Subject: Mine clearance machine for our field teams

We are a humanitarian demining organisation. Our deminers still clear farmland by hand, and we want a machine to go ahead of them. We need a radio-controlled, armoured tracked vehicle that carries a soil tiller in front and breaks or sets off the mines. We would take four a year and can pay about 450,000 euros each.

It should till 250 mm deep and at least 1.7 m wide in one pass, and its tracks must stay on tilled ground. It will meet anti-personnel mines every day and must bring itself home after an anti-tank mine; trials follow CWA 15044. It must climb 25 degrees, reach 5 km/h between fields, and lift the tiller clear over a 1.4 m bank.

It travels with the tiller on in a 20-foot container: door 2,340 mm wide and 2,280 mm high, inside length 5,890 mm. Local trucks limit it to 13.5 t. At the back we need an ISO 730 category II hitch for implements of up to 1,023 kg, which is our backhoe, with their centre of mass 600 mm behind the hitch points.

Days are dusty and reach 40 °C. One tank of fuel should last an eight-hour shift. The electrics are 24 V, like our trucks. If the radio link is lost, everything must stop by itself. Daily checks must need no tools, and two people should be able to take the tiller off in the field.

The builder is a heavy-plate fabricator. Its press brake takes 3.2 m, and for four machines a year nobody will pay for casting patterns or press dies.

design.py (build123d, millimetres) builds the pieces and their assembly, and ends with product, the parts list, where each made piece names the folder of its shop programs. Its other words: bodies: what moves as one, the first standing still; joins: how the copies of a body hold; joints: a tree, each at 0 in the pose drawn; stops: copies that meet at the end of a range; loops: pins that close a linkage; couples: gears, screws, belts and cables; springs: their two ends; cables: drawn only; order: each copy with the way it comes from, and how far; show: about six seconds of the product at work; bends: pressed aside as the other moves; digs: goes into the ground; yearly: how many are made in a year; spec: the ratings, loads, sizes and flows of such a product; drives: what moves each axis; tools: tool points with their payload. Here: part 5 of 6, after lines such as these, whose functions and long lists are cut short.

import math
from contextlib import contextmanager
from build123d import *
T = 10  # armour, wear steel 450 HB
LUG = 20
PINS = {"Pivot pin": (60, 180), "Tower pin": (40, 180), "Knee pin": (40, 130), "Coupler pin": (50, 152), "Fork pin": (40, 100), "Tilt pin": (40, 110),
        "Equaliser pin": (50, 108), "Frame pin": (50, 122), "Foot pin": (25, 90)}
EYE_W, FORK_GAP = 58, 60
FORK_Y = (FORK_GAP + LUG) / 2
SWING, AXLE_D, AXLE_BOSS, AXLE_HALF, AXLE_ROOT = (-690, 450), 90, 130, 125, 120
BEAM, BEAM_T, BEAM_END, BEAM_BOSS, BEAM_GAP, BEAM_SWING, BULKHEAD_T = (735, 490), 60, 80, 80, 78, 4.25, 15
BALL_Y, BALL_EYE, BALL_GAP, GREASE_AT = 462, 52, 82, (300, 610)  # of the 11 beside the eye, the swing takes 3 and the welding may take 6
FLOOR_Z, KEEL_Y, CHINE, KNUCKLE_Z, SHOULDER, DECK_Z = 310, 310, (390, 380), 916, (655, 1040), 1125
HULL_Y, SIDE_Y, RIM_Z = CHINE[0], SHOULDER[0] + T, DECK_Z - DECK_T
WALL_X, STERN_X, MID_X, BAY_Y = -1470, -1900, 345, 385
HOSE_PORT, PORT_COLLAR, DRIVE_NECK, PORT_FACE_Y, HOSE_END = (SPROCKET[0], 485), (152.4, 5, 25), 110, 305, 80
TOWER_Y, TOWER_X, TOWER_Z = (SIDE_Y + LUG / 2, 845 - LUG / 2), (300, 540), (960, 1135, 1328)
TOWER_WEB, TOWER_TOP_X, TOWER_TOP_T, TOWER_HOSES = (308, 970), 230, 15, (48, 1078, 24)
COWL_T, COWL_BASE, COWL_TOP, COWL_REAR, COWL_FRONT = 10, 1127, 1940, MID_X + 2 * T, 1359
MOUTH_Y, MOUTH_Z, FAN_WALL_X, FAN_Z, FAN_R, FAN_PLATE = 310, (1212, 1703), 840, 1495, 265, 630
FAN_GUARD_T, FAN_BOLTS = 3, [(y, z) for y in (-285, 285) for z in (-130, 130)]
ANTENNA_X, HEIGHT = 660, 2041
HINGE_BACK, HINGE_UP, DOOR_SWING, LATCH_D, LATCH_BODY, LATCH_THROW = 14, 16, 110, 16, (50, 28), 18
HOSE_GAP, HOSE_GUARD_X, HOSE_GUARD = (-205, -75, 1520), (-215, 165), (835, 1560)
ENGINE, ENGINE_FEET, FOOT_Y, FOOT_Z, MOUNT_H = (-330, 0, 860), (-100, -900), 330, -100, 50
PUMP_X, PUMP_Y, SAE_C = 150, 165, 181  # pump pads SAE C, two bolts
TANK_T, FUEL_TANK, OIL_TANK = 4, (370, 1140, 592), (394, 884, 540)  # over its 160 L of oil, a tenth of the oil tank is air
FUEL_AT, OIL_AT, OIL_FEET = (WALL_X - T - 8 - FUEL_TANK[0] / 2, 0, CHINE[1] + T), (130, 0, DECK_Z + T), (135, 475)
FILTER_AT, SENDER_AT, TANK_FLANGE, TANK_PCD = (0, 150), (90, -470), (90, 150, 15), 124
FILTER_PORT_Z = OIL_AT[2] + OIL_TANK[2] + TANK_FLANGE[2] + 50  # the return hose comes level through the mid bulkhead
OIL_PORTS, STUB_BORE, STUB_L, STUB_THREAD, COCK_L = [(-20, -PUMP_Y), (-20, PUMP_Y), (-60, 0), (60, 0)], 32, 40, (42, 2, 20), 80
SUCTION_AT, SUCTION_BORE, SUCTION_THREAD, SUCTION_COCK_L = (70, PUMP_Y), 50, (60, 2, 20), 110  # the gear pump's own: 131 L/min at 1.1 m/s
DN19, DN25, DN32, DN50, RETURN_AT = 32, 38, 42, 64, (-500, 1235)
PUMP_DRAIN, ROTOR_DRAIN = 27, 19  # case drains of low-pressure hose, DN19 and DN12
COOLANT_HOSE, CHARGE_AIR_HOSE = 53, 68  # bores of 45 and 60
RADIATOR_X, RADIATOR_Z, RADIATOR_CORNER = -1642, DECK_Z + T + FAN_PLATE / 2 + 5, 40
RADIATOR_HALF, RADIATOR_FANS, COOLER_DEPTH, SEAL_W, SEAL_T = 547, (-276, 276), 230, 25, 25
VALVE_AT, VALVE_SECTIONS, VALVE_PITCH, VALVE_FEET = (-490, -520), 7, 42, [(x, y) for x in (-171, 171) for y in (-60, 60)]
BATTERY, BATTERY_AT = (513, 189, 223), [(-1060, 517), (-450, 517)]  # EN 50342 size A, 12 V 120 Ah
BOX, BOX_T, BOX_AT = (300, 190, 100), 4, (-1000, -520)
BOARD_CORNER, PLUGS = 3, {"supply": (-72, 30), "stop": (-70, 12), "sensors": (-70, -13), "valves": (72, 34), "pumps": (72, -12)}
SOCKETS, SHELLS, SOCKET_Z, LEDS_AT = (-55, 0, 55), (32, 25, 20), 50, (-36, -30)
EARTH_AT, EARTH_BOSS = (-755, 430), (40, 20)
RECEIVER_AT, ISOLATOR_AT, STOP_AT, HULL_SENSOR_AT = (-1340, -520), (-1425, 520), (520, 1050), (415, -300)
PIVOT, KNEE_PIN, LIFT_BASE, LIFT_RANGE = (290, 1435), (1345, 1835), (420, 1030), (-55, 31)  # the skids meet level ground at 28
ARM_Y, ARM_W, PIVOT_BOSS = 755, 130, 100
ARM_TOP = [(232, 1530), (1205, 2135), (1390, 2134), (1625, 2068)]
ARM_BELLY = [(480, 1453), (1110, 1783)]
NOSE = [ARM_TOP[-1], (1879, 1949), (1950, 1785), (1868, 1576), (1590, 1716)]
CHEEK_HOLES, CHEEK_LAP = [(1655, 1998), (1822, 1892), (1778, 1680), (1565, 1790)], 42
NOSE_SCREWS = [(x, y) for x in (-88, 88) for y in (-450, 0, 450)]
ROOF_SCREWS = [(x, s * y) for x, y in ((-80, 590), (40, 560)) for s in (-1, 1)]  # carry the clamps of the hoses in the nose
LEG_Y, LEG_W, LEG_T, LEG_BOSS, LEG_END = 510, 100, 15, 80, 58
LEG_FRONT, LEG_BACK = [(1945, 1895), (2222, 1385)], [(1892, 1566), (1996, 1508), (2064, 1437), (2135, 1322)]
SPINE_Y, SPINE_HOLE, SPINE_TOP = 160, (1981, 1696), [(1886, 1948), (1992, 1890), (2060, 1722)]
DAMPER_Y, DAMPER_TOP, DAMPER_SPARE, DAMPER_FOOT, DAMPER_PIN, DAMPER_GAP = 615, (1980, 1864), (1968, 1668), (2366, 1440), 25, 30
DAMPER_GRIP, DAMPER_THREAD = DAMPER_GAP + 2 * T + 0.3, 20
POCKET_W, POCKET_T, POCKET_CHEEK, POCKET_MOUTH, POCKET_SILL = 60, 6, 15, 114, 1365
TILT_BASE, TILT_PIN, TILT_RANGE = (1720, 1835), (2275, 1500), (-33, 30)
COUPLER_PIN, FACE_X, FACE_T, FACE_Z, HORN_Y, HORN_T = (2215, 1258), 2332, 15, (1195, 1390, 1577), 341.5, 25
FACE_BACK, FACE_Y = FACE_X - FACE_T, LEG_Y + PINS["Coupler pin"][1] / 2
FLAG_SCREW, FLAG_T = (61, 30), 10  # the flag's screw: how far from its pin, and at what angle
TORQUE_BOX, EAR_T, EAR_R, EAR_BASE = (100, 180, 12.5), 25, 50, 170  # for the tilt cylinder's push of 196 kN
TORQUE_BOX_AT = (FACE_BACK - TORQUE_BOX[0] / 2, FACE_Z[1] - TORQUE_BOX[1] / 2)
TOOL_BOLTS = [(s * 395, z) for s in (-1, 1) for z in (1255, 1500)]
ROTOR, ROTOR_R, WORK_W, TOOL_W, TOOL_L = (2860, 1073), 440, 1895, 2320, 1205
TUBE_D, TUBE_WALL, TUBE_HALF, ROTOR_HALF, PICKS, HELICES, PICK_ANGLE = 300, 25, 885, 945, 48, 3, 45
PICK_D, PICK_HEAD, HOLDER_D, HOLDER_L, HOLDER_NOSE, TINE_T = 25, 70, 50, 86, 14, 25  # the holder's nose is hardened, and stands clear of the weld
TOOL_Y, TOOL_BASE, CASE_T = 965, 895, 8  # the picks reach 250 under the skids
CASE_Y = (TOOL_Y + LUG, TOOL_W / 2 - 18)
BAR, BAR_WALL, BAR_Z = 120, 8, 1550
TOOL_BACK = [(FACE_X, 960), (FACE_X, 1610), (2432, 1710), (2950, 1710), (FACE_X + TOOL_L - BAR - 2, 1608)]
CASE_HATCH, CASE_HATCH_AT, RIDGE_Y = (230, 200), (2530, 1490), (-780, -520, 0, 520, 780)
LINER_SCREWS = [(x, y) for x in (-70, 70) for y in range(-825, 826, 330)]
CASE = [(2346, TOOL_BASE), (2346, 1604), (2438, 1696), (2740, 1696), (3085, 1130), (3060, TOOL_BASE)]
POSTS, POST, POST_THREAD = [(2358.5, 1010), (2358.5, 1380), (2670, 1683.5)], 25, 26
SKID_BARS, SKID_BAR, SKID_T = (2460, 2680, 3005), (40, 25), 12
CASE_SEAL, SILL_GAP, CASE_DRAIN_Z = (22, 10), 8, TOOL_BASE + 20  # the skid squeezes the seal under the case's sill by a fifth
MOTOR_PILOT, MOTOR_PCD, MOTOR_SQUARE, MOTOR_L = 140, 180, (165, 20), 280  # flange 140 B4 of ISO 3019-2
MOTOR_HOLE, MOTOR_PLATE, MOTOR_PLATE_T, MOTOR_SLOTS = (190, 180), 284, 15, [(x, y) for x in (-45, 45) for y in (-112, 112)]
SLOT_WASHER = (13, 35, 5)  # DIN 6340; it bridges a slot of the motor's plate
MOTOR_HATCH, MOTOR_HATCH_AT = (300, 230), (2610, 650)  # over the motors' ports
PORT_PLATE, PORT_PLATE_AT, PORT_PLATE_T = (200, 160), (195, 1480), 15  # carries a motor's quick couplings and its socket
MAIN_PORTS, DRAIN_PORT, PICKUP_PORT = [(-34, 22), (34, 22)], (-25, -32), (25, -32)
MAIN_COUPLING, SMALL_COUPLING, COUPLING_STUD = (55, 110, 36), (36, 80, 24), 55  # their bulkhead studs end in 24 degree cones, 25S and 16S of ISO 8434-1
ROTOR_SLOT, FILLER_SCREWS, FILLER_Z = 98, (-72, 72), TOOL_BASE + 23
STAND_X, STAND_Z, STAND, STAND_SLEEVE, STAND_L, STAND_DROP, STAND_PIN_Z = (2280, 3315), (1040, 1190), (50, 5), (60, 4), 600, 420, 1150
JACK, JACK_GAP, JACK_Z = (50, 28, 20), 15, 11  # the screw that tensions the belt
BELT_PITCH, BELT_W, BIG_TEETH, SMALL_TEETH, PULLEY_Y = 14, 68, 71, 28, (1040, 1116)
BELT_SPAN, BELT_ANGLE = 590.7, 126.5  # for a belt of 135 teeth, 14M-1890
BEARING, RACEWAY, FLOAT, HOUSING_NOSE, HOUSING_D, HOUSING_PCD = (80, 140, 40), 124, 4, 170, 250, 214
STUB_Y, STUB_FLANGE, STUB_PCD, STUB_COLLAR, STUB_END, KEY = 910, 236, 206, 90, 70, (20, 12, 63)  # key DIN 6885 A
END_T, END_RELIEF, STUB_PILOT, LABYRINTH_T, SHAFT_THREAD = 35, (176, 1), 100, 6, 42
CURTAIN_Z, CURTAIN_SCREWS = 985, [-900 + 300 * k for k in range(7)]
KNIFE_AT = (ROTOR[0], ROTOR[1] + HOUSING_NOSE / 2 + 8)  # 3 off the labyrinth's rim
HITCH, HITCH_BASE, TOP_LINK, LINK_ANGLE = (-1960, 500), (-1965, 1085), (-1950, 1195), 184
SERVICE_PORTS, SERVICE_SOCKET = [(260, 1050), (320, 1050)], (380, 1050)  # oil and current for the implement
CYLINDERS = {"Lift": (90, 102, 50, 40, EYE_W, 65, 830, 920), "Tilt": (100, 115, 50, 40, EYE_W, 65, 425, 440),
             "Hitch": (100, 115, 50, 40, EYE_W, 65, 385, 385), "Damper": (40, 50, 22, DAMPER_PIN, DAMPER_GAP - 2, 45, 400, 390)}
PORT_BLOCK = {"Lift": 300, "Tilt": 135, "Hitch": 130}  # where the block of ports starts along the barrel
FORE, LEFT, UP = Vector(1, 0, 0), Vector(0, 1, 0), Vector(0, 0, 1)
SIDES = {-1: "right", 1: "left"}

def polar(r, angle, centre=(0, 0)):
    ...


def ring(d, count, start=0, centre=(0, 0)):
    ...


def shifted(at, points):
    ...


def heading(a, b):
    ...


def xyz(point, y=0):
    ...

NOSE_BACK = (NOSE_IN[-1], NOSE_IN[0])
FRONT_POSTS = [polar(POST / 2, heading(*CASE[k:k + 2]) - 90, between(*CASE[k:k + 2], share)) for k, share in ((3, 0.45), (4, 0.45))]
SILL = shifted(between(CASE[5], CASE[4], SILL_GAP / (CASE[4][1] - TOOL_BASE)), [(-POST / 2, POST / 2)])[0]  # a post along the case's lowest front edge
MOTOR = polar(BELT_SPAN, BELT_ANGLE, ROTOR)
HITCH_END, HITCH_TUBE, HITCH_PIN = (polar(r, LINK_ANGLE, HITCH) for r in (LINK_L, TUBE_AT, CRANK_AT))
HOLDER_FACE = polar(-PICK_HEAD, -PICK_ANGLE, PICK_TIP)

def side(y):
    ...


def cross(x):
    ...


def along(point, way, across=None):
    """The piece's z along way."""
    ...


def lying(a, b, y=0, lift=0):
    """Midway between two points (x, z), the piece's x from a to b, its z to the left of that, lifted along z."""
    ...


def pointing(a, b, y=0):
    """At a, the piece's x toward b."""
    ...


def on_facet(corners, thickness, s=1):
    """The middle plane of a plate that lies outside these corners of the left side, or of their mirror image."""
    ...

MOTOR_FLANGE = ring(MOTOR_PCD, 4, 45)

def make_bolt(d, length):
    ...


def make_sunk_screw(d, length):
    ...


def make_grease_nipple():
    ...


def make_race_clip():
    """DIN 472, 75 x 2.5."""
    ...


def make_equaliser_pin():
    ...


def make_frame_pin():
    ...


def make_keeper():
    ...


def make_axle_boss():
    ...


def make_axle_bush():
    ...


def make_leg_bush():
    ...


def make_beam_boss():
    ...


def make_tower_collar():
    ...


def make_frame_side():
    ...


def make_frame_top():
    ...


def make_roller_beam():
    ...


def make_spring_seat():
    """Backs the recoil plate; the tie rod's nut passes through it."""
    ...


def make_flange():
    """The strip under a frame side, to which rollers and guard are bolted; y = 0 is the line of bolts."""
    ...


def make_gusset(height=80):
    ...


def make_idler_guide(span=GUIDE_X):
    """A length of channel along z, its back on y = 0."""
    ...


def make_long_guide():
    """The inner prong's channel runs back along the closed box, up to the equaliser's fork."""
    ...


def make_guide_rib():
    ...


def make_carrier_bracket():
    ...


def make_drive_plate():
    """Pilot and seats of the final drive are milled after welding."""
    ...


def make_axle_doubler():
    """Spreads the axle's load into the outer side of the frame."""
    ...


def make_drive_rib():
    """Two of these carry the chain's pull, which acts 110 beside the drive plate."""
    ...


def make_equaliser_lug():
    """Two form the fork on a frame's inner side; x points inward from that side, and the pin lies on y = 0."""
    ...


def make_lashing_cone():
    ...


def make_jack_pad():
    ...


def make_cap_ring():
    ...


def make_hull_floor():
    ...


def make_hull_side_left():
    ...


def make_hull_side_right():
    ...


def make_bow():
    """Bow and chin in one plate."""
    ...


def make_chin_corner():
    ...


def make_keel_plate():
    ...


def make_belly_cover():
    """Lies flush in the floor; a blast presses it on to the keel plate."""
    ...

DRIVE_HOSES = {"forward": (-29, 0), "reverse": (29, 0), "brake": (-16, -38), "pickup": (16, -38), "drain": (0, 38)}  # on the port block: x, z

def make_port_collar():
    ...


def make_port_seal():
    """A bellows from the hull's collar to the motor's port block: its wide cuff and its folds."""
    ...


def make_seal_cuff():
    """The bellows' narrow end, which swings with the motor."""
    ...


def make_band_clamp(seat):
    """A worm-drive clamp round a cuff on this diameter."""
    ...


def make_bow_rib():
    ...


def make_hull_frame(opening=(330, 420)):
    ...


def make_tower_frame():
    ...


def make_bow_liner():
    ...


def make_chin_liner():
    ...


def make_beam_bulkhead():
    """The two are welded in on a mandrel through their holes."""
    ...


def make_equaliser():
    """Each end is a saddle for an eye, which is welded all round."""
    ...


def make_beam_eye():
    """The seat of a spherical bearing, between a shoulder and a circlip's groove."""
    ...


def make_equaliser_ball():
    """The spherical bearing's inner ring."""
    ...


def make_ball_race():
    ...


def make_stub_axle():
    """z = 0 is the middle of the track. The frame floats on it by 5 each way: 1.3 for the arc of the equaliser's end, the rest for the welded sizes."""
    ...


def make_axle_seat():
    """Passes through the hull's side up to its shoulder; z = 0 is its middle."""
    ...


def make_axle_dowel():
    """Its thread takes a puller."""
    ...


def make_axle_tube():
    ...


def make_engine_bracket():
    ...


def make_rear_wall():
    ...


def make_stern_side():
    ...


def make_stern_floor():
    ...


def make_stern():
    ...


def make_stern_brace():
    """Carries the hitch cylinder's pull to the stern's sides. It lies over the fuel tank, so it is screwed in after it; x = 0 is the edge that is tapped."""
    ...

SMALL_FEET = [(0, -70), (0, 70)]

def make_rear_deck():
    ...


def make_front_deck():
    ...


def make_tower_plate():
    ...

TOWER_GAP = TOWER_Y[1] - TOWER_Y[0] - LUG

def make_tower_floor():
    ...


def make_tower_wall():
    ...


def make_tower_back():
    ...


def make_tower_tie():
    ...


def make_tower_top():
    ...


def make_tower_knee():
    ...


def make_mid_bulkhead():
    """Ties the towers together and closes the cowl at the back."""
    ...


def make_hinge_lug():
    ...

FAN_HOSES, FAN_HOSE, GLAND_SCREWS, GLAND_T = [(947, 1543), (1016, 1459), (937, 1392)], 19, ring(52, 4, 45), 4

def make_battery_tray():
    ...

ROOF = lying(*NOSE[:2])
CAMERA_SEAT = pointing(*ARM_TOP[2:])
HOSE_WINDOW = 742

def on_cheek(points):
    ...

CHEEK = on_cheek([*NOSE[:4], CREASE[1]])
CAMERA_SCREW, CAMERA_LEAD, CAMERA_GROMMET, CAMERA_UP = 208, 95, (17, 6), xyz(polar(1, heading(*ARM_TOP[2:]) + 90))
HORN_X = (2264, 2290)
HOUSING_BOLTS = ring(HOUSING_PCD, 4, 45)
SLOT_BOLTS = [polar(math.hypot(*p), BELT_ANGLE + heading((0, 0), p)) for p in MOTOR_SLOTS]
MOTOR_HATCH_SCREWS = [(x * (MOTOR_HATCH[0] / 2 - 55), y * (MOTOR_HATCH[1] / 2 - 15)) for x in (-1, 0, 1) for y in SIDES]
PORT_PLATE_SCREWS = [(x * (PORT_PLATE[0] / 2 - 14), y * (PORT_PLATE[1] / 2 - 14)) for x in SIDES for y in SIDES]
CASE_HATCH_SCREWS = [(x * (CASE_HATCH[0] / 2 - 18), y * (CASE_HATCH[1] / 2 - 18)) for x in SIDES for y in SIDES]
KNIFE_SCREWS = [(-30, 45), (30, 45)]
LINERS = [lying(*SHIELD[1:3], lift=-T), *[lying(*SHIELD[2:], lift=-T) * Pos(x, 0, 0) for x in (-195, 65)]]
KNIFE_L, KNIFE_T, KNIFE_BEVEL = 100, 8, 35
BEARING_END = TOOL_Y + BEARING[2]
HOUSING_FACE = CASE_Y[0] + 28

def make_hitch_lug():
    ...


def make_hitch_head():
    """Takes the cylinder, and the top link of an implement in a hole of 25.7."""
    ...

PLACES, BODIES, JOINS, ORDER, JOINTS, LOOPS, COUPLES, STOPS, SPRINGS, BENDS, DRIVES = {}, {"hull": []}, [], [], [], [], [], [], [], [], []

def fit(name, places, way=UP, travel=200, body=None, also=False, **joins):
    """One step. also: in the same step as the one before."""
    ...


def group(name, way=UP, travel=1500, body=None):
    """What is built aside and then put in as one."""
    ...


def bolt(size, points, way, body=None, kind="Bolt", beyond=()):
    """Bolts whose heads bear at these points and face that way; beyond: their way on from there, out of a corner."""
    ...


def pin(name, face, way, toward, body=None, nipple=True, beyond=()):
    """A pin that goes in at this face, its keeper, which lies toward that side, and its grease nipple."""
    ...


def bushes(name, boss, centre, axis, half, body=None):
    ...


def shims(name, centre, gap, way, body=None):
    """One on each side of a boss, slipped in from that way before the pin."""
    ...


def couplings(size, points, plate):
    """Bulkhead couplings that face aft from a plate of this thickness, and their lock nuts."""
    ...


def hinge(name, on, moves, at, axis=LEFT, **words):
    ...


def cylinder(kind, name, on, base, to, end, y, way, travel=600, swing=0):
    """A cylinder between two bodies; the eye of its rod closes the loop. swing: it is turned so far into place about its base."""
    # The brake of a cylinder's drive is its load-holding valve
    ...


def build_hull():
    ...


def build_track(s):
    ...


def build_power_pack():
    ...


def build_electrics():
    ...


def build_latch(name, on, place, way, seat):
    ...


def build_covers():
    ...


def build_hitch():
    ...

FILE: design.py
def build_arms():
    with group("arms", [FORE * 500, UP * 1500], body="arms"):
        back = fit("Nose back", lying(*NOSE_BACK, lift=T / 2))
        lugs = fit("Tilt lug", [side(k * FORK_Y) for k in SIDES], FORE, weld=back)
        belly = fit("Nose belly", Location(), -UP, weld=back + lugs)
        roof = fit("Nose roof", Location(), UP, weld=back + belly + lugs)
        bosses = []
        for s, word in SIDES.items():
            y, out = s * ARM_Y, LEFT * s
            collar = lambda k: along(xyz(KNEE_PIN, y + k * s * (ARM_W - 2 * T + FORK_GAP) / 4), LEFT)
            inner = fit("Arm inner", side(y - s * (ARM_W - T) / 2), -FORE, weld=back)
            fit("Knee collar", collar(-1), out, weld=inner)
            top = fit("Arm top", Pos(0, y, 0), out, weld=inner)
            under = fit("Arm belly", lying(*ARM_BELLY, y, T / 2), out, weld=inner)
            with group(f"{word} arm cheek", out, 300):
                outer = fit(f"Arm outer {word}", Location(), weld=top + under + back + belly + roof)
                fit("Knee collar", collar(1), -out, weld=outer)
            bosses.append(("Pivot bush", fit("Pivot boss", along(xyz(PIVOT, y), LEFT), out, weld=inner + outer), xyz(PIVOT, y), LEFT, ARM_W / 2))
            cheeks = fit("Camera cheek", [Pos(0, y, 0) * CAMERA_SEAT * side(k * (ARM_W - 3 * T) / 2) for k in SIDES], weld=top)
            fit("Camera hood", Pos(0, y, 0) * CAMERA_SEAT, weld=cheeks)
            y = s * LEG_Y
            plates = fit("Leg plate", [side(y + k * (LEG_W - LEG_T) / 2) for k in SIDES], FORE, weld=roof + belly)
            fit("Leg front", lying(*LEG_FRONT, y, -T / 2), FORE, weld=plates)
            fit("Leg back", Pos(0, y, 0), -UP, weld=plates)
            bosses.append(("Leg bush", fit("Leg boss", along(xyz(COUPLER_PIN, y), LEFT), out, weld=plates), xyz(COUPLER_PIN, y), LEFT, LEG_W / 2))
            fit("Nose lug", [side(s * DAMPER_Y + k * (DAMPER_GAP + T) / 2) for k in SIDES], FORE, weld=roof + belly)
        plates = fit("Spine plate", [side(s * SPINE_Y) for s in SIDES], FORE, weld=roof + belly)
        spine = fit("Spine top", Location(), FORE, weld=plates)
        fit("Handle", lying(*SPINE_TOP[1:]), FORE, weld=spine)
        for boss in bosses:
            bushes(*boss)
        for s in SIDES:
            seat = Pos(0, s * ARM_Y, 0) * CAMERA_SEAT
            fit("Cable grommet", seat * Pos(CAMERA_LEAD, 0, -T / 2), CAMERA_UP, 18)
            fit("Camera", seat, xyz(polar(1, heading(*ARM_TOP[2:]))))
            bolt("M8x16", [(seat * Pos(CAMERA_SCREW, 0, 5)).position], CAMERA_UP)
        sensor, inward = lying(*NOSE_BACK[::-1], -300), xyz(polar(1, heading(*NOSE_BACK) - 90))
        fit("Lift sensor", sensor, [inward * 30, LEFT * -700])
        bolt("M8x16", [(sensor * Pos(*p, 6)).position for p in SMALL_FEET], inward, beyond=[inward * 30, LEFT * -800])
    hinge("lift", "hull", "arms", xyz(PIVOT), range=LIFT_RANGE)
    for s, word in SIDES.items():
        out, face = LEFT * s, s * (TOWER_Y[1] + LUG / 2)
        shims("Pivot shim", xyz(PIVOT, s * ARM_Y), TOWER_GAP, UP)
        pin("Pivot pin", xyz(PIVOT, face), out, -UP)
        unit = cylinder("Lift", f"{word} lift cylinder", "hull", LIFT_BASE, "arms", KNEE_PIN, s * ARM_Y, [FORE * 165, out * 300], swing=12)
        pin("Tower pin", xyz(LIFT_BASE, face), out, UP)
        pin("Knee pin", xyz(KNEE_PIN, s * (ARM_Y + ARM_W / 2)), out, UP, "arms")
    # Both cylinders lift, 151 kN each at 250 bar. As drawn that gives 118 kNm where the loaded tiller asks 65; at full height 51 where it asks 44.
    DRIVES.append({"joint": "lift", "by": unit, "rated": 100000, "peak": 118000, "speed": 10, "brake": True})

    unit = cylinder("Tilt", "tilt cylinder", "arms", TILT_BASE, "coupler", TILT_PIN, 0, xyz(polar(1, heading(TILT_BASE, TILT_PIN))), 800)
    pin("Fork pin", xyz(TILT_BASE, -FORK_Y - LUG / 2), -LEFT, -FORE, body="arms")
    with group("coupler", FORE, 400, "coupler"):
        face = fit("Coupler face", cross(FACE_X - FACE_T / 2))
        with group("coupler beam", -FORE, 300):
            beam = fit("Coupler beam", along(xyz(TORQUE_BOX_AT), LEFT), weld=face)
            ears = [e for k in SIDES for e in fit("Coupler ear", side(k * (FORK_GAP + EAR_T) / 2), LEFT * k, 350, weld=face + beam)]
        horns = [h for s in SIDES for h in fit("Coupler horn", side(s * HORN_Y), -FORE, 300, weld=face + beam)]
        fit("Coupler sole", Pos(FACE_X - 47.5, 0, FACE_Z[0] - T / 2), -UP, weld=face + horns + ears)
        fit("Coupler lug", [side(s * LEG_Y + k * (PINS["Coupler pin"][1] - LUG) / 2) for s in SIDES for k in SIDES], -FORE, weld=face)
    for s in SIDES:
        out, grip, seat = LEFT * s, PINS["Coupler pin"][1], along(xyz(COUPLER_PIN, s * FACE_Y), LEFT * s, xyz(polar(1, FLAG_SCREW[1])))
        shims("Coupler shim", xyz(COUPLER_PIN, s * LEG_Y), grip - 2 * LUG, -UP, "coupler")
        with group(f"{SIDES[s]} coupler pin", out, grip + 18, "coupler"):
            fit("Pin flag", seat * Pos(0, 0, FLAG_T / 2), out, 20, weld=fit("Coupler pin", seat))
            fit("Grease nipple", along(seat.position - out * grip, -out), -out, 10)
        bolt("M12x25", [(seat * Pos(FLAG_SCREW[0], 0, FLAG_T)).position], out, "coupler")
    hinge("tilt", "arms", "coupler", xyz(COUPLER_PIN), range=TILT_RANGE)
    pin("Tilt pin", xyz(TILT_PIN, -FORK_GAP / 2 - EAR_T), -LEFT, -UP, body="coupler")
    DRIVES.append({"joint": "tilt", "by": unit, "rated": 17500, "peak": 33000, "speed": 20, "brake": True})  # 140 kN of pull at 250 bar, on 0.13 to 0.24 m
    normal = xyz(polar(1, heading(*NOSE[:2]) + 90))
    with group("nose hatch", normal, 300, "arms"):
        hatch = fit("Nose hatch", ROOF * Pos(0, 0, 4))
        fit("Handle", [ROOF * Pos(0, k * 300, 8) for k in SIDES], normal, weld=hatch)
    bolt("M10x20", [(ROOF * Pos(*p, z)).position for row, z in ((NOSE_SCREWS, 8), (ROOF_SCREWS, 0)) for p in row], normal, "arms")
    for s in SIDES:
        seat = on_facet(CHEEK, 3 * T, s)
        out = seat.z_dir * math.copysign(1, s * seat.z_dir.Y)
        fit("Cheek cover", seat.location, out, body="arms")
        bolt("M12x20", [Vector(p.X, s * p.Y, p.Z) + out * (2 * T) for p in on_cheek(CHEEK_HOLES)], out, "arms")


def build_rotor():
    axis = Pos(xyz(ROTOR))
    tube = fit("Rotor tube", axis * side(0))
    reach = WORK_W / 2 - HOLDER_D / 2
    angle = lambda k: 360 * (k % HELICES / HELICES + k // HELICES * HELICES / PICKS)
    turns = [axis * Rot(0, angle(k), 0) * side(-reach + 2 * reach * k / (PICKS - 1)) for k in range(PICKS)]
    forward = Vector(*polar(1, -PICK_ANGLE))
    way = lambda turn, v: (turn * Pos(v)).position - turn.position
    seats = [turn * Plane(HOLDER_FACE, UP, forward).location for turn in turns]
    ends = {s: fit("Rotor end", along(xyz(ROTOR), LEFT * s), LEFT * s, weld=tube) for s in SIDES}
    for turn, seat in zip(turns, seats):
        y = turn.position.Y
        tine = fit("Tine", turn, way(turn, Vector(*polar(1, 13))), 100, weld=tube if abs(y) < TUBE_HALF else ends[math.copysign(1, y)])
        fit("Pick holder", seat, way(turn, Vector(*polar(1, 90 - PICK_ANGLE))), 60, weld=tine)
    for turn, seat in zip(turns, seats):
        fit("Pick", seat, way(turn, forward), HOLDER_L + 14)
        fit("Circlip", seat * Pos(0, 0, -HOLDER_L - 1.75), way(turn, -forward), 12)
    for s in SIDES:
        end = along(xyz(ROTOR), LEFT * s)
        fit("Stub shaft", end, LEFT * s)
        fit("Labyrinth", end, LEFT * s)
        bolt("M16x50", [xyz(p, s * (STUB_Y + LUG + LABYRINTH_T)) for p in ring(STUB_PCD, 6, 0, ROTOR)], LEFT * s, kind="Cap screw")


def tool_port(s, at):
    """On the outside of a port plate."""
    return Vector(FACE_X - PORT_PLATE_T, s * (PORT_PLATE_AT[0] + at[0]), PORT_PLATE_AT[1] + at[1])


def build_stand(name, x, s, plate):
    """A parking stand, drawn stowed."""
    out, y = LEFT * s, s * (CASE_Y[0] + STAND_SLEEVE[0] / 2)
    place = Plane((x, y, STAND_Z[0]), FORE * s, UP).location
    sleeve_ = fit("Stand sleeve", place, out, weld=plate)
    with group(name, -UP, STAND_L + 50, name):
        leg = fit("Stand leg", place)
        foot = fit("Stand foot", place, -UP, weld=leg)
    latch = build_latch(f"{name} latch", "coupler", along(Vector(x, y, STAND_PIN_Z) + out * (STAND_SLEEVE[0] / 2), -out), out, sleeve_)
    JOINTS.append({"name": name, "type": "slide", "on": "coupler", "moves": name, "at": list(place.position), "axis": list(UP), "range": [-STAND_DROP, 0],
        "after": {f"{name} latch": -LATCH_THROW}, "holds_by": latch[1:] + leg, "comes_out": True})
    STOPS.append({"joint": name, "at": 0, "between": foot + sleeve_})


def build_tool_end(s):
    word, out = SIDES[s], LEFT * s
    end, motor, small = along(xyz(ROTOR), out), f"{word} rotor motor", Plane(xyz(MOTOR, s * CASE_Y[0]), xyz(polar(1, BELT_ANGLE)), out).location
    with group(f"{word} slot filler", out, 100):
        filler = fit("Slot filler", Pos(ROTOR[0], 0, 0) * side(s * (TOOL_Y + LUG / 2)))
        fit("Filler strap", Pos(ROTOR[0], 0, FILLER_Z) * side(s * (CASE_Y[0] + T / 2)), out, weld=filler)
    bolt("M12x25", [(ROTOR[0] + x, s * (CASE_Y[0] + T), FILLER_Z) for x in FILLER_SCREWS], out)
    fit("Bearing housing", end, out)
    if s < 0:
        fit("Locating ring", end * Pos(0, 0, TOOL_Y - FLOAT / 2), out)
    fit("Bearing outer ring", end, out)
    fit("Bearing inner ring", end, body="rotor", also=True)
    if s < 0:
        fit("Locating ring", end * Pos(0, 0, BEARING_END + FLOAT / 2), out)
    fit("Shaft sleeve", end, out, body="rotor")
    fit("Bearing cover", end, out)
    bolt("M16x55", [xyz(p, s * (HOUSING_FACE + T)) for p in shifted(ROTOR, HOUSING_BOLTS)], out)
    fit("Key", end, FORE, 30, "rotor")
    wheel = fit("Rotor pulley", end, out, body="rotor")
    fit("Rotor washer", end * Pos(0, 0, PULLEY_Y[1] + T / 2), out, body="rotor")
    bolt("M16x45", [xyz(ROTOR, s * (PULLEY_Y[1] + T))], out, "rotor")
    with group(motor, out, 500):
        case = fit("Rotor motor", small)
        shaft = fit("Motor shaft", small, body=motor, also=True)
        fit("Motor plate", small * Pos(0, 0, MOTOR_PLATE_T / 2), out)
        bolt("M12x35", [(small * Pos(*p, -MOTOR_SQUARE[1])).position for p in MOTOR_FLANGE], -out, kind="Cap screw", beyond=[-out * MOTOR_L])
    slots = [xyz(p, s * (CASE_Y[0] + MOTOR_PLATE_T)) for p in shifted(MOTOR, SLOT_BOLTS)]
    fit("Slot washer", [along(p + out * (SLOT_WASHER[2] / 2), out) for p in slots], out)
    bolt("M12x40", [p + out * SLOT_WASHER[2] for p in slots], out)
    back = xyz(polar(-1, BELT_ANGLE))
    tip = xyz(MOTOR, s * (CASE_Y[0] + JACK_Z)) + back * (MOTOR_PLATE / 2)
    fit("Nut M12", along(tip + back * (JACK_GAP + JACK[2]), back), back, 15)
    bolt("M12x55", [tip + back * 55], back)
    pinion = fit("Motor pulley", small * Pos(0, 0, -CASE_Y[0]), out, body=motor)
    belt = fit("Belt", Plane(xyz(ROTOR), xyz(polar(1, BELT_ANGLE)), out).location, out)
    fit("Motor washer", along(xyz(MOTOR, s * (PULLEY_Y[1] + T / 2)), out), out, body=motor)
    bolt("M12x35", [xyz(MOTOR, s * (PULLEY_Y[1] + T))], out, motor)
    skin = CASE_Y[1] + CASE_T
    with group(f"{word} case cover", out, 200):
        cover = fit("Case cover", side(s * (skin - CASE_T / 2)))
        fit("Wear plate", side(s * (skin + T / 2)), out, weld=cover)
        fit("Case hatch", Pos(xyz(CASE_HATCH_AT)) * side(s * (skin + 2)), out)
        bolt("M8x12", [xyz(p, s * (skin + 4)) for p in shifted(CASE_HATCH_AT, CASE_HATCH_SCREWS)], out)
    bolt("M10x25", [xyz(p, s * skin) for p in (*POSTS, *FRONT_POSTS, SILL)], out)
    y = s * sum(CASE_Y) / 2
    fit("Skid", Pos(0, y, 0), -UP)
    bolt("M12x35", [(x, y, TOOL_BASE - SKID_T) for x in SKID_BARS], -UP, kind="Sunk screw")
    lid = Pos(MOTOR_HATCH_AT[0], s * MOTOR_HATCH_AT[1], TOOL_BACK[2][1] + T / 2)
    fit("Motor hatch", lid)
    bolt("M10x20", [(lid * Pos(*p, T / 2)).position for p in MOTOR_HATCH_SCREWS], UP)
    with group(f"{word} port plate", -FORE):
        fit("Port plate", along(tool_port(s, (0, 0)) + FORE * (PORT_PLATE_T / 2), FORE * s, LEFT * s))
        couplings("Main", [tool_port(s, p) for p in MAIN_PORTS], PORT_PLATE_T)
        couplings("Small", [tool_port(s, DRAIN_PORT)], PORT_PLATE_T)
        fit("Socket", along(tool_port(s, PICKUP_PORT), -FORE), -FORE, 30)
    bolt("M10x25", [tool_port(s, p) for p in PORT_PLATE_SCREWS], -FORE)
    hinge(motor, "coupler", motor, xyz(MOTOR, s * CASE_Y[0]))
    COUPLES.append({"follows": motor, "drive": "rotor", "between": pinion + wheel, "belt": belt[0]})
    return case + shaft

def build_tool():
    with group("tiller", [UP * 125, FORE * 800], body="coupler"):
        back = fit("Tool back", Location())
        fit("Tool pad", [Pos(0, y, 0) * cross(FACE_X + T + LUG / 2) for y in sorted({y for y, _ in TOOL_BOLTS})], FORE, weld=back)
        for s in SIDES:
            with group(f"{SIDES[s]} damper pocket", xyz(polar(1, -45)), 300):
                y = s * DAMPER_Y
                wall = fit("Pocket wall", Pos(0, y, 0), weld=back)
                for k in SIDES:
                    lug = fit("Damper lug", side(y + k * (POCKET_W + POCKET_CHEEK) / 2), LEFT * k, weld=back + wall)
                    fit("Damper collar", along(xyz(DAMPER_FOOT, y + k * (POCKET_W + DAMPER_GAP) / 4), LEFT), -FORE, weld=lug)
        ribs = fit("Tool rib", [side(y) for y in RIDGE_Y[1:-1]], xyz(polar(1, -45)), weld=back)
        shield = fit("Primary shield", Location(), xyz(polar(1, -45)), weld=back + ribs)
        bar = fit("Front bar", along(Vector(FACE_X + TOOL_L - BAR / 2, 0, BAR_Z), LEFT), FORE, weld=shield)
        fit("Tool ridge", [side(y) for y in RIDGE_Y], weld=back)
        for s in SIDES:
            hook = fit("Tool hook", Pos(0, s * HORN_Y, FACE_Z[2] + 7.5), -FORE, weld=back)
            fit("Hook funnel", Pos(sum(HORN_X) / 2, s * HORN_Y, FACE_Z[2]), weld=hook)
        for s in SIDES:
            out, y = LEFT * s, s * sum(CASE_Y) / 2
            plate = fit("Tool side", side(s * (TOOL_Y + LUG / 2)), out, weld=back + shield + bar)
            rear = fit("Case back", Pos(0, y, 0), out, weld=plate)
            front = fit("Case front", Pos(0, y, 0), out, weld=plate + rear)
            post = lambda p, angle=0: Plane(xyz(p, s * CASE_Y[1]), xyz(polar(1, angle)), out).location
            fit("Case post", [post(p) for p in POSTS], out, weld=plate + rear)
            fit("Case post", [post(p, heading(*CASE[k:k + 2])) for k, p in zip((3, 4), FRONT_POSTS)], out, weld=plate + front)
            sill = fit("Case post", post(SILL), out, weld=plate + front)
            fit("Case seal", Pos(SILL[0], y, TOOL_BASE + SILL_GAP - CASE_SEAL[1] / 2), -UP, glue=sill)
            fit("Drain plug", along(Vector(CASE[0][0] - CASE_T, y, CASE_DRAIN_Z), -FORE), -FORE, 20)
            way = xyz(polar(1, BELT_ANGLE))
            fit("Jack block", Plane(xyz(MOTOR, s * CASE_Y[0]) - way * (MOTOR_PLATE / 2 + JACK_GAP + JACK[2] / 2), out.cross(way), way).location, out, weld=plate)
            fit("Skid bar", [Pos(x, 0, TOOL_BASE + SKID_BAR[1] / 2) * side(y) for x in SKID_BARS], out, weld=plate)
            for word, x in zip(("rear", "front"), STAND_X):
                build_stand(f"{SIDES[s]} {word} stand", x, s, plate)
        for s, word in SIDES.items():  # the foot's pin is reached through the motor's hatch
            cylinder("Damper", f"{word} damper", "coupler", DAMPER_FOOT, "arms", DAMPER_TOP, s * DAMPER_Y, xyz(polar(1, heading(DAMPER_FOOT, DAMPER_TOP))), 300)
            pin("Foot pin", xyz(DAMPER_FOOT, s * (DAMPER_Y + PINS["Foot pin"][1] / 2)), LEFT * s, FORE, beyond=[xyz(MOTOR) - xyz(DAMPER_FOOT), LEFT * (s * 600)])
        for seat in LINERS:
            fit("Secondary shield", seat * Pos(0, 0, -T / 2) * Rot(180, 0, 0), -Plane(seat).z_dir)
            bolt("M12x20", [(seat * Pos(*p, -T)).position for p in LINER_SCREWS], -Plane(seat).z_dir, kind="Sunk screw")
        for s in SIDES:
            knife = Plane(xyz(KNIFE_AT, s * TOOL_Y), FORE * s, LEFT * -s).location
            fit("Wire knife", knife, LEFT * -s)
            bolt("M10x25", [(knife * Pos(*p, KNIFE_T)).position for p in KNIFE_SCREWS], LEFT * -s)
        fit("Curtain", cross(FACE_X - 6), -FORE)
        fit("Curtain rail", cross(FACE_X - 16), -FORE)
        bolt("M10x30", [(FACE_X - 20, y, CURTAIN_Z) for y in CURTAIN_SCREWS], -FORE)
        with group("rotor", -UP, 900, "rotor"):
            build_rotor()
        hinge("rotor", "coupler", "rotor", xyz(ROTOR))
        units = [build_tool_end(s) for s in SIDES]
        DRIVES.append({"joint": "rotor", "by": units[0], "rated": 2000, "peak": 2600, "speed": 3550})
    bolt("M20x45", [(FACE_BACK, *p) for p in TOOL_BOLTS], -FORE, "coupler", beyond=[FORE * -250, UP * -900])
    for s in SIDES:  # for a change of tool these pins are drawn, and the dampers lean forward in their pockets
        out, head = LEFT * s, xyz(DAMPER_TOP, s * (DAMPER_Y + DAMPER_GAP / 2 + T))
        fit("Damper pin", along(head, out), out, 70, "arms")
        fit("Damper washer", along(head - out * (DAMPER_GRIP + T / 2), out), -out, 12, "arms")
        bolt("M10x25", [head - out * (DAMPER_GRIP + T)], -out, "arms")


build_hull()
build_track(-1)
build_track(1)
build_power_pack()
build_electrics()
build_covers()
build_hitch()
build_arms()
build_tool()


# ---- Hoses and cables
# Rails: 24 V, 120 Ah from two batteries in series, through the isolator: 250 A to the starter, 60 A from the alternator, and 30 A fused to the control box.
#        Switched 24 V, 7.5 A behind the board's two force-guided stop relays, whose coils run through both stop buttons and the receiver's stop contacts.
#        One channel switches plus and the other minus, so a short between them blows their fuse; the processor reads both relays back and can drop them.
#        It feeds the coils and, by a fuse of 1.1 A and the pump cable, the engine's run input; and it holds the relay of the implement's supply.
#        24 V, 3 A for the receiver and for the step-down converter that gives 5 V, 0.5 A to the processor and the CAN drivers; neither leaves the hood.
#        Outside, each on its own fuse: sensors 2 A, cameras 2 A, implement 3 A. A second converter, on the sensors' fuse, gives each speed pickup 5 V through 47 ohms.
# Coils: 0.75 A at most, regulated by the shunt of their pair. Each lies between a fused high-side and a low-side switch, so a chafed wire or one failed switch moves nothing.
# Track motors and rotor motors: closed loops from their pumps, 400 bar; the pumps' six coils by the pump cable.
# Lift, tilt and hitch cylinders, the fans and the implement: the valve block, 250 bar; its fourteen coils by the valve cable.
# Both tracks' spring brakes: one port of the last section, behind its reducing valve of 30 bar.
# Depth: the lift floats on the skids, or the controller holds it from the inclination of hull and arms and the tilt cylinder's stroke; these give the ranges' ends too.
# Speed pickups of track and rotor motors, both inclination sensors, the stroke sensors, the tanks' senders, the cameras and the implement: the sensor socket.
# Engine and receiver: the inner CAN bus; sensors and implement: the outer one. The tiller parts from the machine at six quick couplings and two plugs.
#        Each of the board's three plugs that carry a bus has a TVS array of 32 V beside it.
# Oil: tank, ball valves, pumps; back from the valve block through the cooler and the return filter.
#      The case drains of all pumps and motors go to the third valve, and the fourth empties the tank.
# Battery minus, hull, engine block and control box are joined at the earth boss. Hose ends, cable lugs, tees, clamps and the sleeves in the plates' windows are left out
# A stop drops the switched rail: the pumps go to neutral, the valves shut, the brakes close, the implement goes dead and the engine stops, whatever the processor does.

CABLES = []
SLACK = None  # between two clamped points: the hose hangs free from one to the other
LANES = {"back": -38, "out": -5, "tilt": 20, "drain": 38, "leads": 51}  # side by side in an arm: a rotor motor's two hoses and the rest; the leads lie in layers


def cable(d, *way, finish="black rubber"):
    """A hose or cable through these corners, bent at 3.2 diameters; a name gives the body that carries the corners after it."""
    body, runs, through = "hull", [[]], []
    for item in way:
        if item is SLACK:
            runs.append([])
        elif isinstance(item, str):
            body = item
        else:
            runs[-1].append((body, Vector(item)))
    for corners in runs:
        points = [p for _, p in corners]
        for k, (body, p) in enumerate(corners):
            legs = [(b - a).normalized() for a, b in zip(points[max(k - 1, 0):k + 1], points[max(k - 1, 0) + 1:])]
            back = 3.2 * d * math.tan(math.radians(legs[0].get_angle(legs[-1]) / 2))
            through += [[body, [round(v, 1) for v in p + leg * (sign * back)], [round(v, 3) for v in leg]] for sign, leg in zip((-1, 1) if back > 2 else (0,), legs)]
    CABLES.append({"d": d, "finish": finish, "through": through})


def port(section, row):
    """On the valve block. The sections: hitch, rear fans, front fan, lift, tilt, implement, brakes."""
    return Vector(VALVE_AT[0] + VALVE_PITCH * (section - VALVE_SECTIONS // 2), VALVE_AT[1] + 75, DECK_Z + 35 + 30 * row)


def lead(point, *moves):
    """Corners from a point, by these moves."""
    corners = [Vector(point)]
    for move in moves:
        corners.append(corners[-1] + Vector(move))
    return corners


def socket(end, k, *moves):
    return lead((BOX_AT[0] + end * (BOX[0] / 2 + 38), BOX_AT[1] + SOCKETS[k], DECK_Z + 6 + SOCKET_Z), FORE * (end * 40), *moves)


def riser(lane):
    """Where a lane's hose rises, behind the oil tank."""
    return -135 - LANES[lane]


def up_the_arm(s, lane, layer=0):
    """Out through the gap in the hood, in a hanging loop under the guard, over the back of the pivot's boss and along inside the arm."""
    x, y, z, up = riser(lane), s * (ARM_Y + LANES[lane]), HOSE_GAP[2] - 30, 7 * layer
    return [(x + up, s * 520, z), (x + up, y, z), (x + 15 + up, y, z - 290 + up), (x + 170, y, z - 200 + up), SLACK,
            "arms", xyz(polar(80 + up, 122, PIVOT), y), (1210, y, 2045 + up), (1380, y, 2020 + up)]


def past_hinge(y):
    """Into the cowl beside its hinge, by a loop that lets it tip."""
    return [(860, y, 1000), (960, y, 800), (1290, y, 800), (1290, y, 1115)]


def to_stern(y, z=1050):
    """Through the rear wall's window, and over the fuel tank."""
    return [(-1410, y, z), (-1600, y, z)]


def into_nose(s, level, lane=0):
    return [(x, s * (HOSE_WINDOW + lane), 1897 + 28 * level) for x in (1500 + 12 * level, 1715 - abs(lane))]


def onto_tool(d, s, lane, at, length, on_motor, *way):
    """Out of the nose and in a hanging loop to a coupling on the port plate; and from its stud through the tiller's rib to the rotor motor."""
    near, seat, wider = s * (85 + lane), tool_port(s, at), 30 * (d < DN19)  # the thin lines hang outside the loops of the thick ones
    cable(d, *way, (way[-1][0] + 20, near, way[-1][2] - 40), (1875 - wider, near, 1720), (1815 - wider, near, 1160 - wider), (1935, near, 1160 - wider), SLACK,
        "coupler", (2080 + wider, seat.Y, 1400), (2110 + wider, seat.Y, seat.Z), seat - FORE * length)
    x, z = polar(30, BELT_ANGLE + on_motor, MOTOR)
    rise = [(x - 30, seat.Y, seat.Z), (x - 30, s * 300, 1590)] if at == PICKUP_PORT else [(x, seat.Y, seat.Z)]
    cable(d, "coupler", seat + FORE * (12 if at == PICKUP_PORT else COUPLING_STUD), *rise, (x, s * 430, z), (x, s * (CASE_Y[0] - MOTOR_L), z))


def on_barrel(base, end, y, *points):
    return [(pointing(base, end, y) * Pos(p)).position for p in points]


STUBS = [Vector(*p, OIL_AT[2] - STUB_L + STUB_THREAD[2] - COCK_L) for p in shifted(OIL_AT, OIL_PORTS)]
CASE_DRAINS = lead(STUBS[2], UP * -65)
FILTER, SENDER = [Vector(at[0] + x, y, at[2] + size[2] + TANK_FLANGE[2]) for at, size, (x, y) in ((OIL_AT, OIL_TANK, FILTER_AT), (FUEL_AT, FUEL_TANK, SENDER_AT))]


def lay_drive_hoses():
    pad, under = ENGINE[0] + PUMP_X, ENGINE[2] - 105
    for s, word in SIDES.items():
        def to_motor(hose, lane, height):
            """Over the axle tube, slack to the motor's side, and straight into its port."""
            x, z = shifted(HOSE_PORT, [DRIVE_HOSES[hose]])[0]
            return [(SWING[0] - 30, s * lane, height), SLACK, f"{word} frame", (x + 115, s * lane, z), (x, s * lane, z), (x, s * PORT_FACE_Y, z)]

        for k, hose in ((-1, "forward"), (1, "reverse")):
            x, lane = pad + 265 + 115 * s + 45 * k * s, PORT_FACE_Y - HOSE_END - 125 + 20 * k
            cable(DN19, (x, -PUMP_Y, under), (x, -PUMP_Y, 540), (-330, s * lane, 540), *to_motor(hose, lane, 540))
        cable(10, *lead(port(6, 0), LEFT * 125), (-290, -320, 700), (-250, -300, 470), (-300, s * 160, 470), (-560, s * 160, 525), *to_motor("brake", 160, 525))
        cable(6, *socket(1, 0, UP * 80), (-772, -300, 1261), (-772, -300, 600), (-600, -300, 580), (-600, -280, 490), (-560, s * 180, 490), (-620, s * 180, 525),
            *to_motor("pickup", 180, 525))
        for k, (lane, at) in enumerate(zip(("back", "out"), MAIN_PORTS[::-1])):
            x, y, top = riser(lane), PUMP_Y + 22 * s, ENGINE[2] + 95
            rise = [(pad + 62, y, top), (x, y, 1490)] if k else [(pad + 225, y, top), (pad + 225, y, 1065), (x - 15, s * 330, 1065), (x, s * 335, 1490)]
            onto_tool(DN19, s, 34 - 34 * k, at, MAIN_COUPLING[1], 180 * k, *rise, *up_the_arm(s, lane), *into_nose(s, 1.25 * k, -10))
        cable(DN32, STUBS[(s + 1) // 2], (STUBS[0].X, s * PUMP_Y, ENGINE[2] + 82.5 - 12.5 * s))  # the charge pumps' suction
        cable(12, *CASE_DRAINS, (-130, s * 25, 960), (-130, s * 25, 600), (-330, s * 160, 580), *to_motor("drain", 160, 560))
        onto_tool(ROTOR_DRAIN, s, 52, DRAIN_PORT, SMALL_COUPLING[1], 90, *CASE_DRAINS, (riser("drain"), s * 25, 985), (riser("drain"), s * 25, 1490), *up_the_arm(s, "drain"),
            into_nose(s, 0.6, 14)[0], (1735, s * (HOSE_WINDOW + 14), 1905), (1740, s * 400, 1840))
        cable(PUMP_DRAIN, *lead(STUBS[2], UP * (ENGINE[2] - STUBS[2].Z)), (pad + 260, s * (PUMP_Y - 60), ENGINE[2]))
    x, y = shifted(OIL_AT, [SUCTION_AT])[0]
    cable(DN50, (x, y, STUBS[0].Z + COCK_L - SUCTION_COCK_L), (x, y, ENGINE[2] + 70))
    cable(38, STUBS[3], (STUBS[3].X, STUBS[3].Y, FLOOR_Z + 60))  # empties the tank through the front belly cover


def lay_valve_hoses():
    inlet, header = Vector(VALVE_AT[0] + VALVE_SECTIONS * VALVE_PITCH / 2 + 4, VALVE_AT[1], DECK_Z + 45), FAN_WALL_X - COWL_T - FAN_GUARD_T - COOLER_DEPTH
    pump, cooler = shifted(OIL_AT, [SUCTION_AT])[0], lambda y: [(header + 70, y, 1015), (header + 70, y, FAN_Z - FAN_PLATE / 2)]
    cable(DN25, (*pump, ENGINE[2] - 70), (*pump, 650), (-100, -20, 650), (-130, -275, 650), (-130, -275, inlet.Z), *lead(inlet, FORE * 140)[::-1])
    cable(DN32, (inlet.X, *RETURN_AT), (500, *RETURN_AT), (720, -270, 1060), *past_hinge(-270)[1:], *cooler(-150))
    cable(DN32, *cooler(240)[::-1], *past_hinge(240)[:0:-1], (500, 240, 850), (500, FILTER.Y, FILTER_PORT_Z), (FILTER.X + 48, FILTER.Y, FILTER_PORT_Z))
    for k in (0, 1):
        y = 145 + 30 * k
        cable(16, *lead(port(0, k), LEFT * (150 + 25 * k)), (-1290, -295 + 25 * k, 1190), (-1420, -260 + 25 * k, 1170), *to_stern(60 + 25 * k), (-1800, y, 1030), (-1930, y, 1030),
            SLACK, "hitch cylinder barrel", *on_barrel(HITCH_BASE, HITCH_PIN, 0, (150 + 40 * k, 60, -72), (150 + 40 * k, 25, -72)))
        y, z = SERVICE_PORTS[k]
        cable(16, *lead(port(5, k), LEFT * (200 + 20 * k)), (-1290, -245 + 20 * k, 1160 + 20 * k), (-1420, -210 + 20 * k, 1160), *to_stern(25 * k), (-1740, y, z),
            (STERN_X + COUPLING_STUD, y, z))
        for y in RADIATOR_FANS:
            motor = Vector(RADIATOR_X + 106, y - 48, RADIATOR_Z + 20 - 40 * k)
            cable(16, *lead(port(1, k), LEFT * (70 + 25 * k)), (-1000, -375 + 25 * k, 1200), (-1180, -375 + 25 * k, 1215), (-1290, -375 + 25 * k, 1310),
                *lead(motor, LEFT * -90, Vector(136, 0, -100))[::-1])
        for s, word in SIDES.items():
            lane, hand, (off, z, _) = 1150 + 18 * k, 2 * k - 1, TOWER_HOSES
            y = s * ARM_Y + hand * off
            cable(16, *lead(port(3, k + s + 1), LEFT * (200 + 20 * k)), (-230, -245 + 20 * k, 1290 + 18 * k) if s > 0 else (-270, -245, lane + 80),
                (-150, 300 if s > 0 else -420, lane + 70), (-130, s * 510, lane), (-130, s * 600, lane), (200, s * 600, lane), (200, y, lane),
                (260, y, z), (385, y, z), f"{word} lift cylinder barrel",
                *on_barrel(LIFT_BASE, KNEE_PIN, s * ARM_Y, (55, hand * 60, 15), (150, hand * 60, -35), (235, hand * 13, -67), (PORT_BLOCK["Lift"], hand * 13, -67)))
        s = 2 * k - 1
        cable(16, *lead(port(4, k + 2), LEFT * 90), (riser("tilt"), -355, 1290), (riser("tilt"), -355, 1490), *up_the_arm(s, "tilt"), *into_nose(s, 2.3), (1790, s * 330, 1940),
            "tilt cylinder barrel", *on_barrel(TILT_BASE, TILT_PIN, 0, (160, s * 250, -72), (160, s * 25, -72)))
    for k, ((x, z), end) in enumerate(zip(FAN_HOSES, ((936, 45, 1521), (948, 50, 1480), (936, 38, 1460)))):
        y = 60 + 25 * k
        feed = [*lead(port(2, k), LEFT * (95 + 22 * k)), (-440, -350 + 22 * k, 1040), (-190, -232 + 22 * k, 1020), (290, -232 + 22 * k, 1020), (350 - 22 * k, y, 1020)]
        drain = [*CASE_DRAINS, (150, 60, 970), (300, 60, 970), (420, y, 970)]
        cable(FAN_HOSE, *(feed if k < 2 else drain), *past_hinge(y), (x, y, 1115), (x, 400, 1115), (x, 400, z), (x, 180, z), end)
    for y in RADIATOR_FANS:  # the rear fan motors' case drains
        cable(12, *lead((RADIATOR_X + 60, y, RADIATOR_Z - 46), UP * -70), (-1500, -120, 1330), (-1340, -225, 1345), (-400, -225, 1345), (-230, -40, 1250), (-200, 0, 1040),
            (-100, 0, 970), *CASE_DRAINS[::-1])


def lay_engine_hoses():
    cable(COOLANT_HOSE, (-1300, 80, 1260), (-1470, 80, 1260), (-1470, 0, 1730), (RADIATOR_X, 0, 1730))
    cable(COOLANT_HOSE, (-1110, -170, 1140), (-1110, -335, 1110), (-1470, -370, 1155), (-1470, 0, 1185), (RADIATOR_X, 0, 1185))
    cable(CHARGE_AIR_HOSE, (-815, 308, 1393), (-815, 465, 1590), (-1420, 505, 1725), (RADIATOR_X, 505, 1725), finish="#1f4fa0 plastic")
    cable(CHARGE_AIR_HOSE, (RADIATOR_X, -505, 1725), (-1400, -505, 1725), (-1100, -450, 1275), (-1100, -190, 1255), finish="#1f4fa0 plastic")
    for k in (0, 1):
        y = -30 - 40 * k
        cable(12, SENDER + Vector(-20 * k, 48 - 4 * k, 38), (SENDER.X - 20 * k, y, 1035), (-1420, y, 1035), (-1420, -300, 1035 + 20 * k),
            (-1030 + 120 * k, -300, 1035 + 20 * k), (-1030 + 120 * k, -252, 1035 + 20 * k))


def lay_box_leads():
    """From each plug on the board up and over to its socket."""
    for plug, end, k in (("supply", -1, 2), ("stop", -1, 1), ("stop", -1, 0), ("sensors", 1, 0), ("valves", 1, 1), ("pumps", 1, 2)):
        (x, y), inner = PLUGS[plug], socket(end, k)[0] - FORE * (end * 46)
        cable(6, *lead((BOX_AT[0] + x, BOX_AT[1] + y, DECK_Z + 32), UP * 28), inner - FORE * (end * 25), inner)


def lay_wires():
    red, top = "red plastic", DECK_Z + BATTERY[2]
    (a, b), (c, d) = [[Vector(x + BATTERY[0] / 2 - 40, y + s * 55, top) for s in SIDES] for x, y in BATTERY_AT]
    switch, starter = Vector(*ISOLATOR_AT, DECK_Z + 45), Vector(ENGINE) + Vector(-400, 215, -10)
    earth = Vector(*EARTH_AT, DECK_Z + EARTH_BOSS[1] + 7)  # between the heat shields: battery minus, the strap to the engine's block, and the control box's minus
    cable(14, *lead(a, UP * 60), (earth.X, a.Y + 65, top + 60), *lead(earth + LEFT * 8, LEFT * (a.Y + 57 - earth.Y))[::-1])
    cable(14, *lead(earth - LEFT * 8, LEFT * -70, UP * -100), (earth.X, 170, earth.Z - 100))
    cable(10, *lead(earth, UP * 70), (earth.X, 350, 1222), (-1400, 350, 1222), (-1400, -370, 1210), (-1330, -370, 1192), *[p + UP * 11 for p in socket(-1, 2, LEFT * 95)[::-1]])
    cable(14, b, b + UP * 60, c + UP * 60, c, finish=red)
    cable(14, *lead(d, UP * 75), (switch.X + 90, d.Y, top + 75), *lead(switch + Vector(35, 20, 0), FORE * 55)[::-1], finish=red)
    cable(14, *lead(switch + Vector(20, -45, 0), LEFT * -160), (-1300, 315, 850), *lead(starter, FORE * -90)[::-1], finish=red)
    cable(10, *lead(starter + UP * 35, FORE * -70), (-900, 215, 1060), (-1020, 215, 1060), finish=red)  # alternator
    cable(10, *lead(switch + Vector(-20, -45, 0), LEFT * -100), (-1420, -380, 1181), *socket(-1, 2, LEFT * 85)[::-1])
    cable(8, *socket(-1, 1), (RECEIVER_AT[0] + 80, RECEIVER_AT[1], DECK_Z + 6 + SOCKET_Z))
    cable(6, *lead((*RECEIVER_AT, DECK_Z + 75), UP * 60, LEFT * -90, UP * 330), (-200, -610, 1600), (-120, -200, FILTER_PORT_Z), (500, -200, FILTER_PORT_Z), (500, -200, 1000),
        *past_hinge(-200), (560, -200, 1115), (560, -200, 1880), (ANTENNA_X, 0, 1880), (ANTENNA_X, 0, COWL_TOP - 4))
    rise = [*socket(1, 0, UP * 230), *[(riser("leads"), y, z) for y, z in ((-575, 1411), (-460, 1411), (-460, 1490))]]
    for s in SIDES:
        cable(6, *socket(-1, 0, UP * 70), (-1228, -300, 1251), (-1410, -300, 1251), (-1420, s * 105, 1075), (-1600, s * 105, 1075), (-1800, s * STOP_AT[0], STOP_AT[1]),
            (STERN_X + 30, s * STOP_AT[0], STOP_AT[1]))
        onto_tool(6, s, -20, PICKUP_PORT, 34, 270, *rise, *up_the_arm(s, "leads", -1), *into_nose(s, 3))
        cable(6, *rise, *up_the_arm(s, "leads", 1)[:-1], *[(Pos(0, s * ARM_Y, 0) * CAMERA_SEAT * Pos(p)).position for p in ((40, 0, -70), (CAMERA_LEAD, 0, -70),
            (CAMERA_LEAD, 0, 22), (125, 0, 22))])
    cable(6, *rise, *up_the_arm(-1, "leads"), *into_nose(-1, 3.4), *[(lying(*NOSE_BACK[::-1], -300) * Pos(p)).position for p in ((0, 0, 90), (0, 0, 35))])
    sensor_plug = lambda kind: [(CYLINDERS[kind][5] + 20, y, -CYLINDERS[kind][1] / 2 - out) for y, out in ((100, 45), (0, 45), (0, 16))]
    cable(6, *rise, *up_the_arm(1, "leads"), *into_nose(1, 3.4), (1690, 330, 1960), (1690, 330, 1790),
        "tilt cylinder barrel", *on_barrel(TILT_BASE, TILT_PIN, 0, *sensor_plug("Tilt")))
    aft = [*socket(1, 0, UP * 55), (-772, -330, 1236), (-1410, -330, 1236)]
    cable(6, *aft, *to_stern(-40), (-1800, 118, 1030), (-1930, 118, 1030), SLACK, "hitch cylinder barrel", *on_barrel(HITCH_BASE, HITCH_PIN, 0, *sensor_plug("Hitch")))
    cable(8, *aft, *to_stern(-60), (-1760, *SERVICE_SOCKET), (STERN_X + 12, *SERVICE_SOCKET))
    cable(6, *socket(1, 0, UP * 230), (-200, -575, 1411), (-200, -235, 1120), (300, -235, 1100), (350, -180, 1085), (490, -180, 1085),
        *lead((*HULL_SENSOR_AT, DECK_Z + 20), FORE * 30, FORE * 45, UP * -60)[:0:-1])
    for k in range(VALVE_SECTIONS):
        x = port(k, 0).X
        cable(6, *socket(1, 1, UP * 215), (x, VALVE_AT[1], 1396), (x, VALVE_AT[1], DECK_Z + 235))
    for x, y in ((140, -PUMP_Y), (370, -PUMP_Y), (140, PUMP_Y)):
        cable(6, *socket(1, 2), (-772, -400, 1181), (-700, -400, 1320), (-290, -400, 1320), (-290, -225, 1110), (ENGINE[0] + PUMP_X + x, -225, 1110),
            (ENGINE[0] + PUMP_X + x, y, 1110), (ENGINE[0] + PUMP_X + x, y, ENGINE[2] + 140))
    cable(8, *socket(1, 2), (-772, -260, 1181), (-680, -260, 1150), (-680, -170, 1150))  # engine: CAN and the run line
    plug = FILTER + Vector(0, -48, 66)
    cable(6, *socket(1, 0, UP * 230), (-210, -575, 1411), (-210, -470, plug.Z), (plug.X, -470, plug.Z), plug)  # oil level and temperature
    cable(6, *socket(1, 0, UP * 90), (SENDER.X, -575, 1271), *lead(SENDER + UP * 55, UP * 219)[::-1])  # fuel level


def lay_grease_line():
    pin_end = (BEAM[0] - BEAM_GAP / 2 - BULKHEAD_T, 0, BEAM[1])
    cable(10, pin_end, (600, 0, BEAM[1]), (600, 150, 900), (GREASE_AT[0], 150, 900), (GREASE_AT[0], 250, 1065), (*GREASE_AT, 1065), (*GREASE_AT, RIM_Z))


lay_grease_line()
lay_drive_hoses()
lay_valve_hoses()
lay_engine_hoses()
lay_box_leads()
lay_wires()

def copies(name, piece):
    return [place * piece for place in PLACES[name]]


if __name__ == "__main__":
    assembly = Compound(children=[
        *copies("Hull floor", make_hull_floor()),  # Hull floor
        *copies("Keel plate", make_keel_plate()),  # Keel plate
        *copies("Beam bulkhead", make_beam_bulkhead()),  # Beam bulkhead
        *copies("Hull frame", make_hull_frame()),  # Hull frame
        *copies("Tower frame", make_tower_frame()),  # Tower frame
        *copies("Hull side right", make_hull_side_right()),  # Hull side right
        *copies("Hull side left", make_hull_side_left()),  # Hull side left
        *copies("Chin corner", make_chin_corner()),  # Chin corner
        *copies("Bow", make_bow()),  # Bow
        *copies("Chin liner", make_chin_liner()),  # Chin liner
        *copies("Bow liner", make_bow_liner()),  # Bow liner
        *copies("Bow rib", make_bow_rib()),  # Bow rib
        *copies("Rear wall", make_rear_wall()),  # Rear wall
        *copies("Stub axle", make_stub_axle()),  # Stub axle
        *copies("Axle seat", make_axle_seat()),  # Axle seat
        *copies("Axle dowel", make_axle_dowel()),  # Axle dowel
        *copies("Axle tube", make_axle_tube()),  # Axle tube
        *copies("Engine bracket", make_engine_bracket()),  # Engine bracket
        *copies("Stern floor", make_stern_floor()),  # Stern floor
        *copies("Stern side", make_stern_side()),  # Stern side
        *copies("Stern", make_stern()),  # Stern
        *copies("Stern brace", make_stern_brace()),  # Stern brace
        *copies("Rear deck", make_rear_deck()),  # Rear deck
        *copies("Front deck", make_front_deck()),  # Front deck
        *copies("Battery tray", make_battery_tray()),  # Battery tray
        *copies("Mid bulkhead", make_mid_bulkhead()),  # Mid bulkhead
        *copies("Hinge lug", make_hinge_lug()),  # Hinge lug
        *copies("Hitch lug", make_hitch_lug()),  # Hitch lug
        *copies("Hitch head", make_hitch_head()),  # Hitch head
        *copies("Tower knee", make_tower_knee()),  # Tower knee
        *copies("Tower plate", make_tower_plate()),  # Tower plate
        *copies("Tower collar", make_tower_collar()),  # Tower collar
        *copies("Tower floor", make_tower_floor()),  # Tower floor
        *copies("Tower wall", make_tower_wall()),  # Tower wall
        *copies("Tower back", make_tower_back()),  # Tower back
        *copies("Tower tie", make_tower_tie()),  # Tower tie
        *copies("Tower top", make_tower_top()),  # Tower top
        *copies("Port seal", make_port_seal()),  # Port seal
        *copies("Seal cuff", make_seal_cuff()),  # Seal cuff
        *copies("Port collar", make_port_collar()),  # Port collar
        *copies("Collar clamp", make_band_clamp(PORT_COLLAR[0])),  # Collar clamp
        *copies("Neck clamp", make_band_clamp(DRIVE_NECK)),  # Neck clamp
        *copies("Bolt M12x20", make_bolt(12, 20)),  # Bolt M12x20
        *copies("Belly cover", make_belly_cover()),  # Belly cover

        *copies("Sunk screw M12x30", make_sunk_screw(12, 30)),  # Sunk screw M12x30
        *copies("Equaliser", make_equaliser()),  # Equaliser
        *copies("Beam boss", make_beam_boss()),  # Beam boss
        *copies("Beam eye", make_beam_eye()),  # Beam eye
        *copies("Ball race", make_ball_race()),  # Ball race
        *copies("Equaliser ball", make_equaliser_ball()),  # Equaliser ball
        *copies("Race clip", make_race_clip()),  # Race clip
        *copies("Leg bush", make_leg_bush()),  # Leg bush
        *copies("Equaliser pin", make_equaliser_pin()),  # Equaliser pin
        *copies("Frame pin", make_frame_pin()),  # Frame pin
        *copies("Keeper", make_keeper()),  # Keeper
        *copies("Bolt M10x20", make_bolt(10, 20)),  # Bolt M10x20
        *copies("Grease nipple", make_grease_nipple()),  # Grease nipple
        *copies("Frame top", make_frame_top()),  # Frame top
        *copies("Spring seat", make_spring_seat()),  # Spring seat
        *copies("Roller beam", make_roller_beam()),  # Roller beam
        *copies("Frame side", make_frame_side()),  # Frame side
        *copies("Drive plate", make_drive_plate()),  # Drive plate
        *copies("Drive rib", make_drive_rib()),  # Drive rib
        *copies("Axle boss", make_axle_boss()),  # Axle boss
        *copies("Axle doubler", make_axle_doubler()),  # Axle doubler
        *copies("Cap ring", make_cap_ring()),  # Cap ring
        *copies("Flange", make_flange()),  # Flange
        *copies("Gusset", make_gusset()),  # Gusset
        *copies("Idler guide", make_idler_guide()),  # Idler guide
        *copies("Long guide", make_long_guide()),  # Long guide
        *copies("Guide rib", make_guide_rib()),  # Guide rib
        *copies("Carrier bracket", make_carrier_bracket()),  # Carrier bracket
        *copies("Equaliser lug", make_equaliser_lug()),  # Equaliser lug
        *copies("Lashing cone", make_lashing_cone()),  # Lashing cone
        *copies("Jack pad", make_jack_pad()),  # Jack pad
        *copies("Axle bush", make_axle_bush()),  # Axle bush
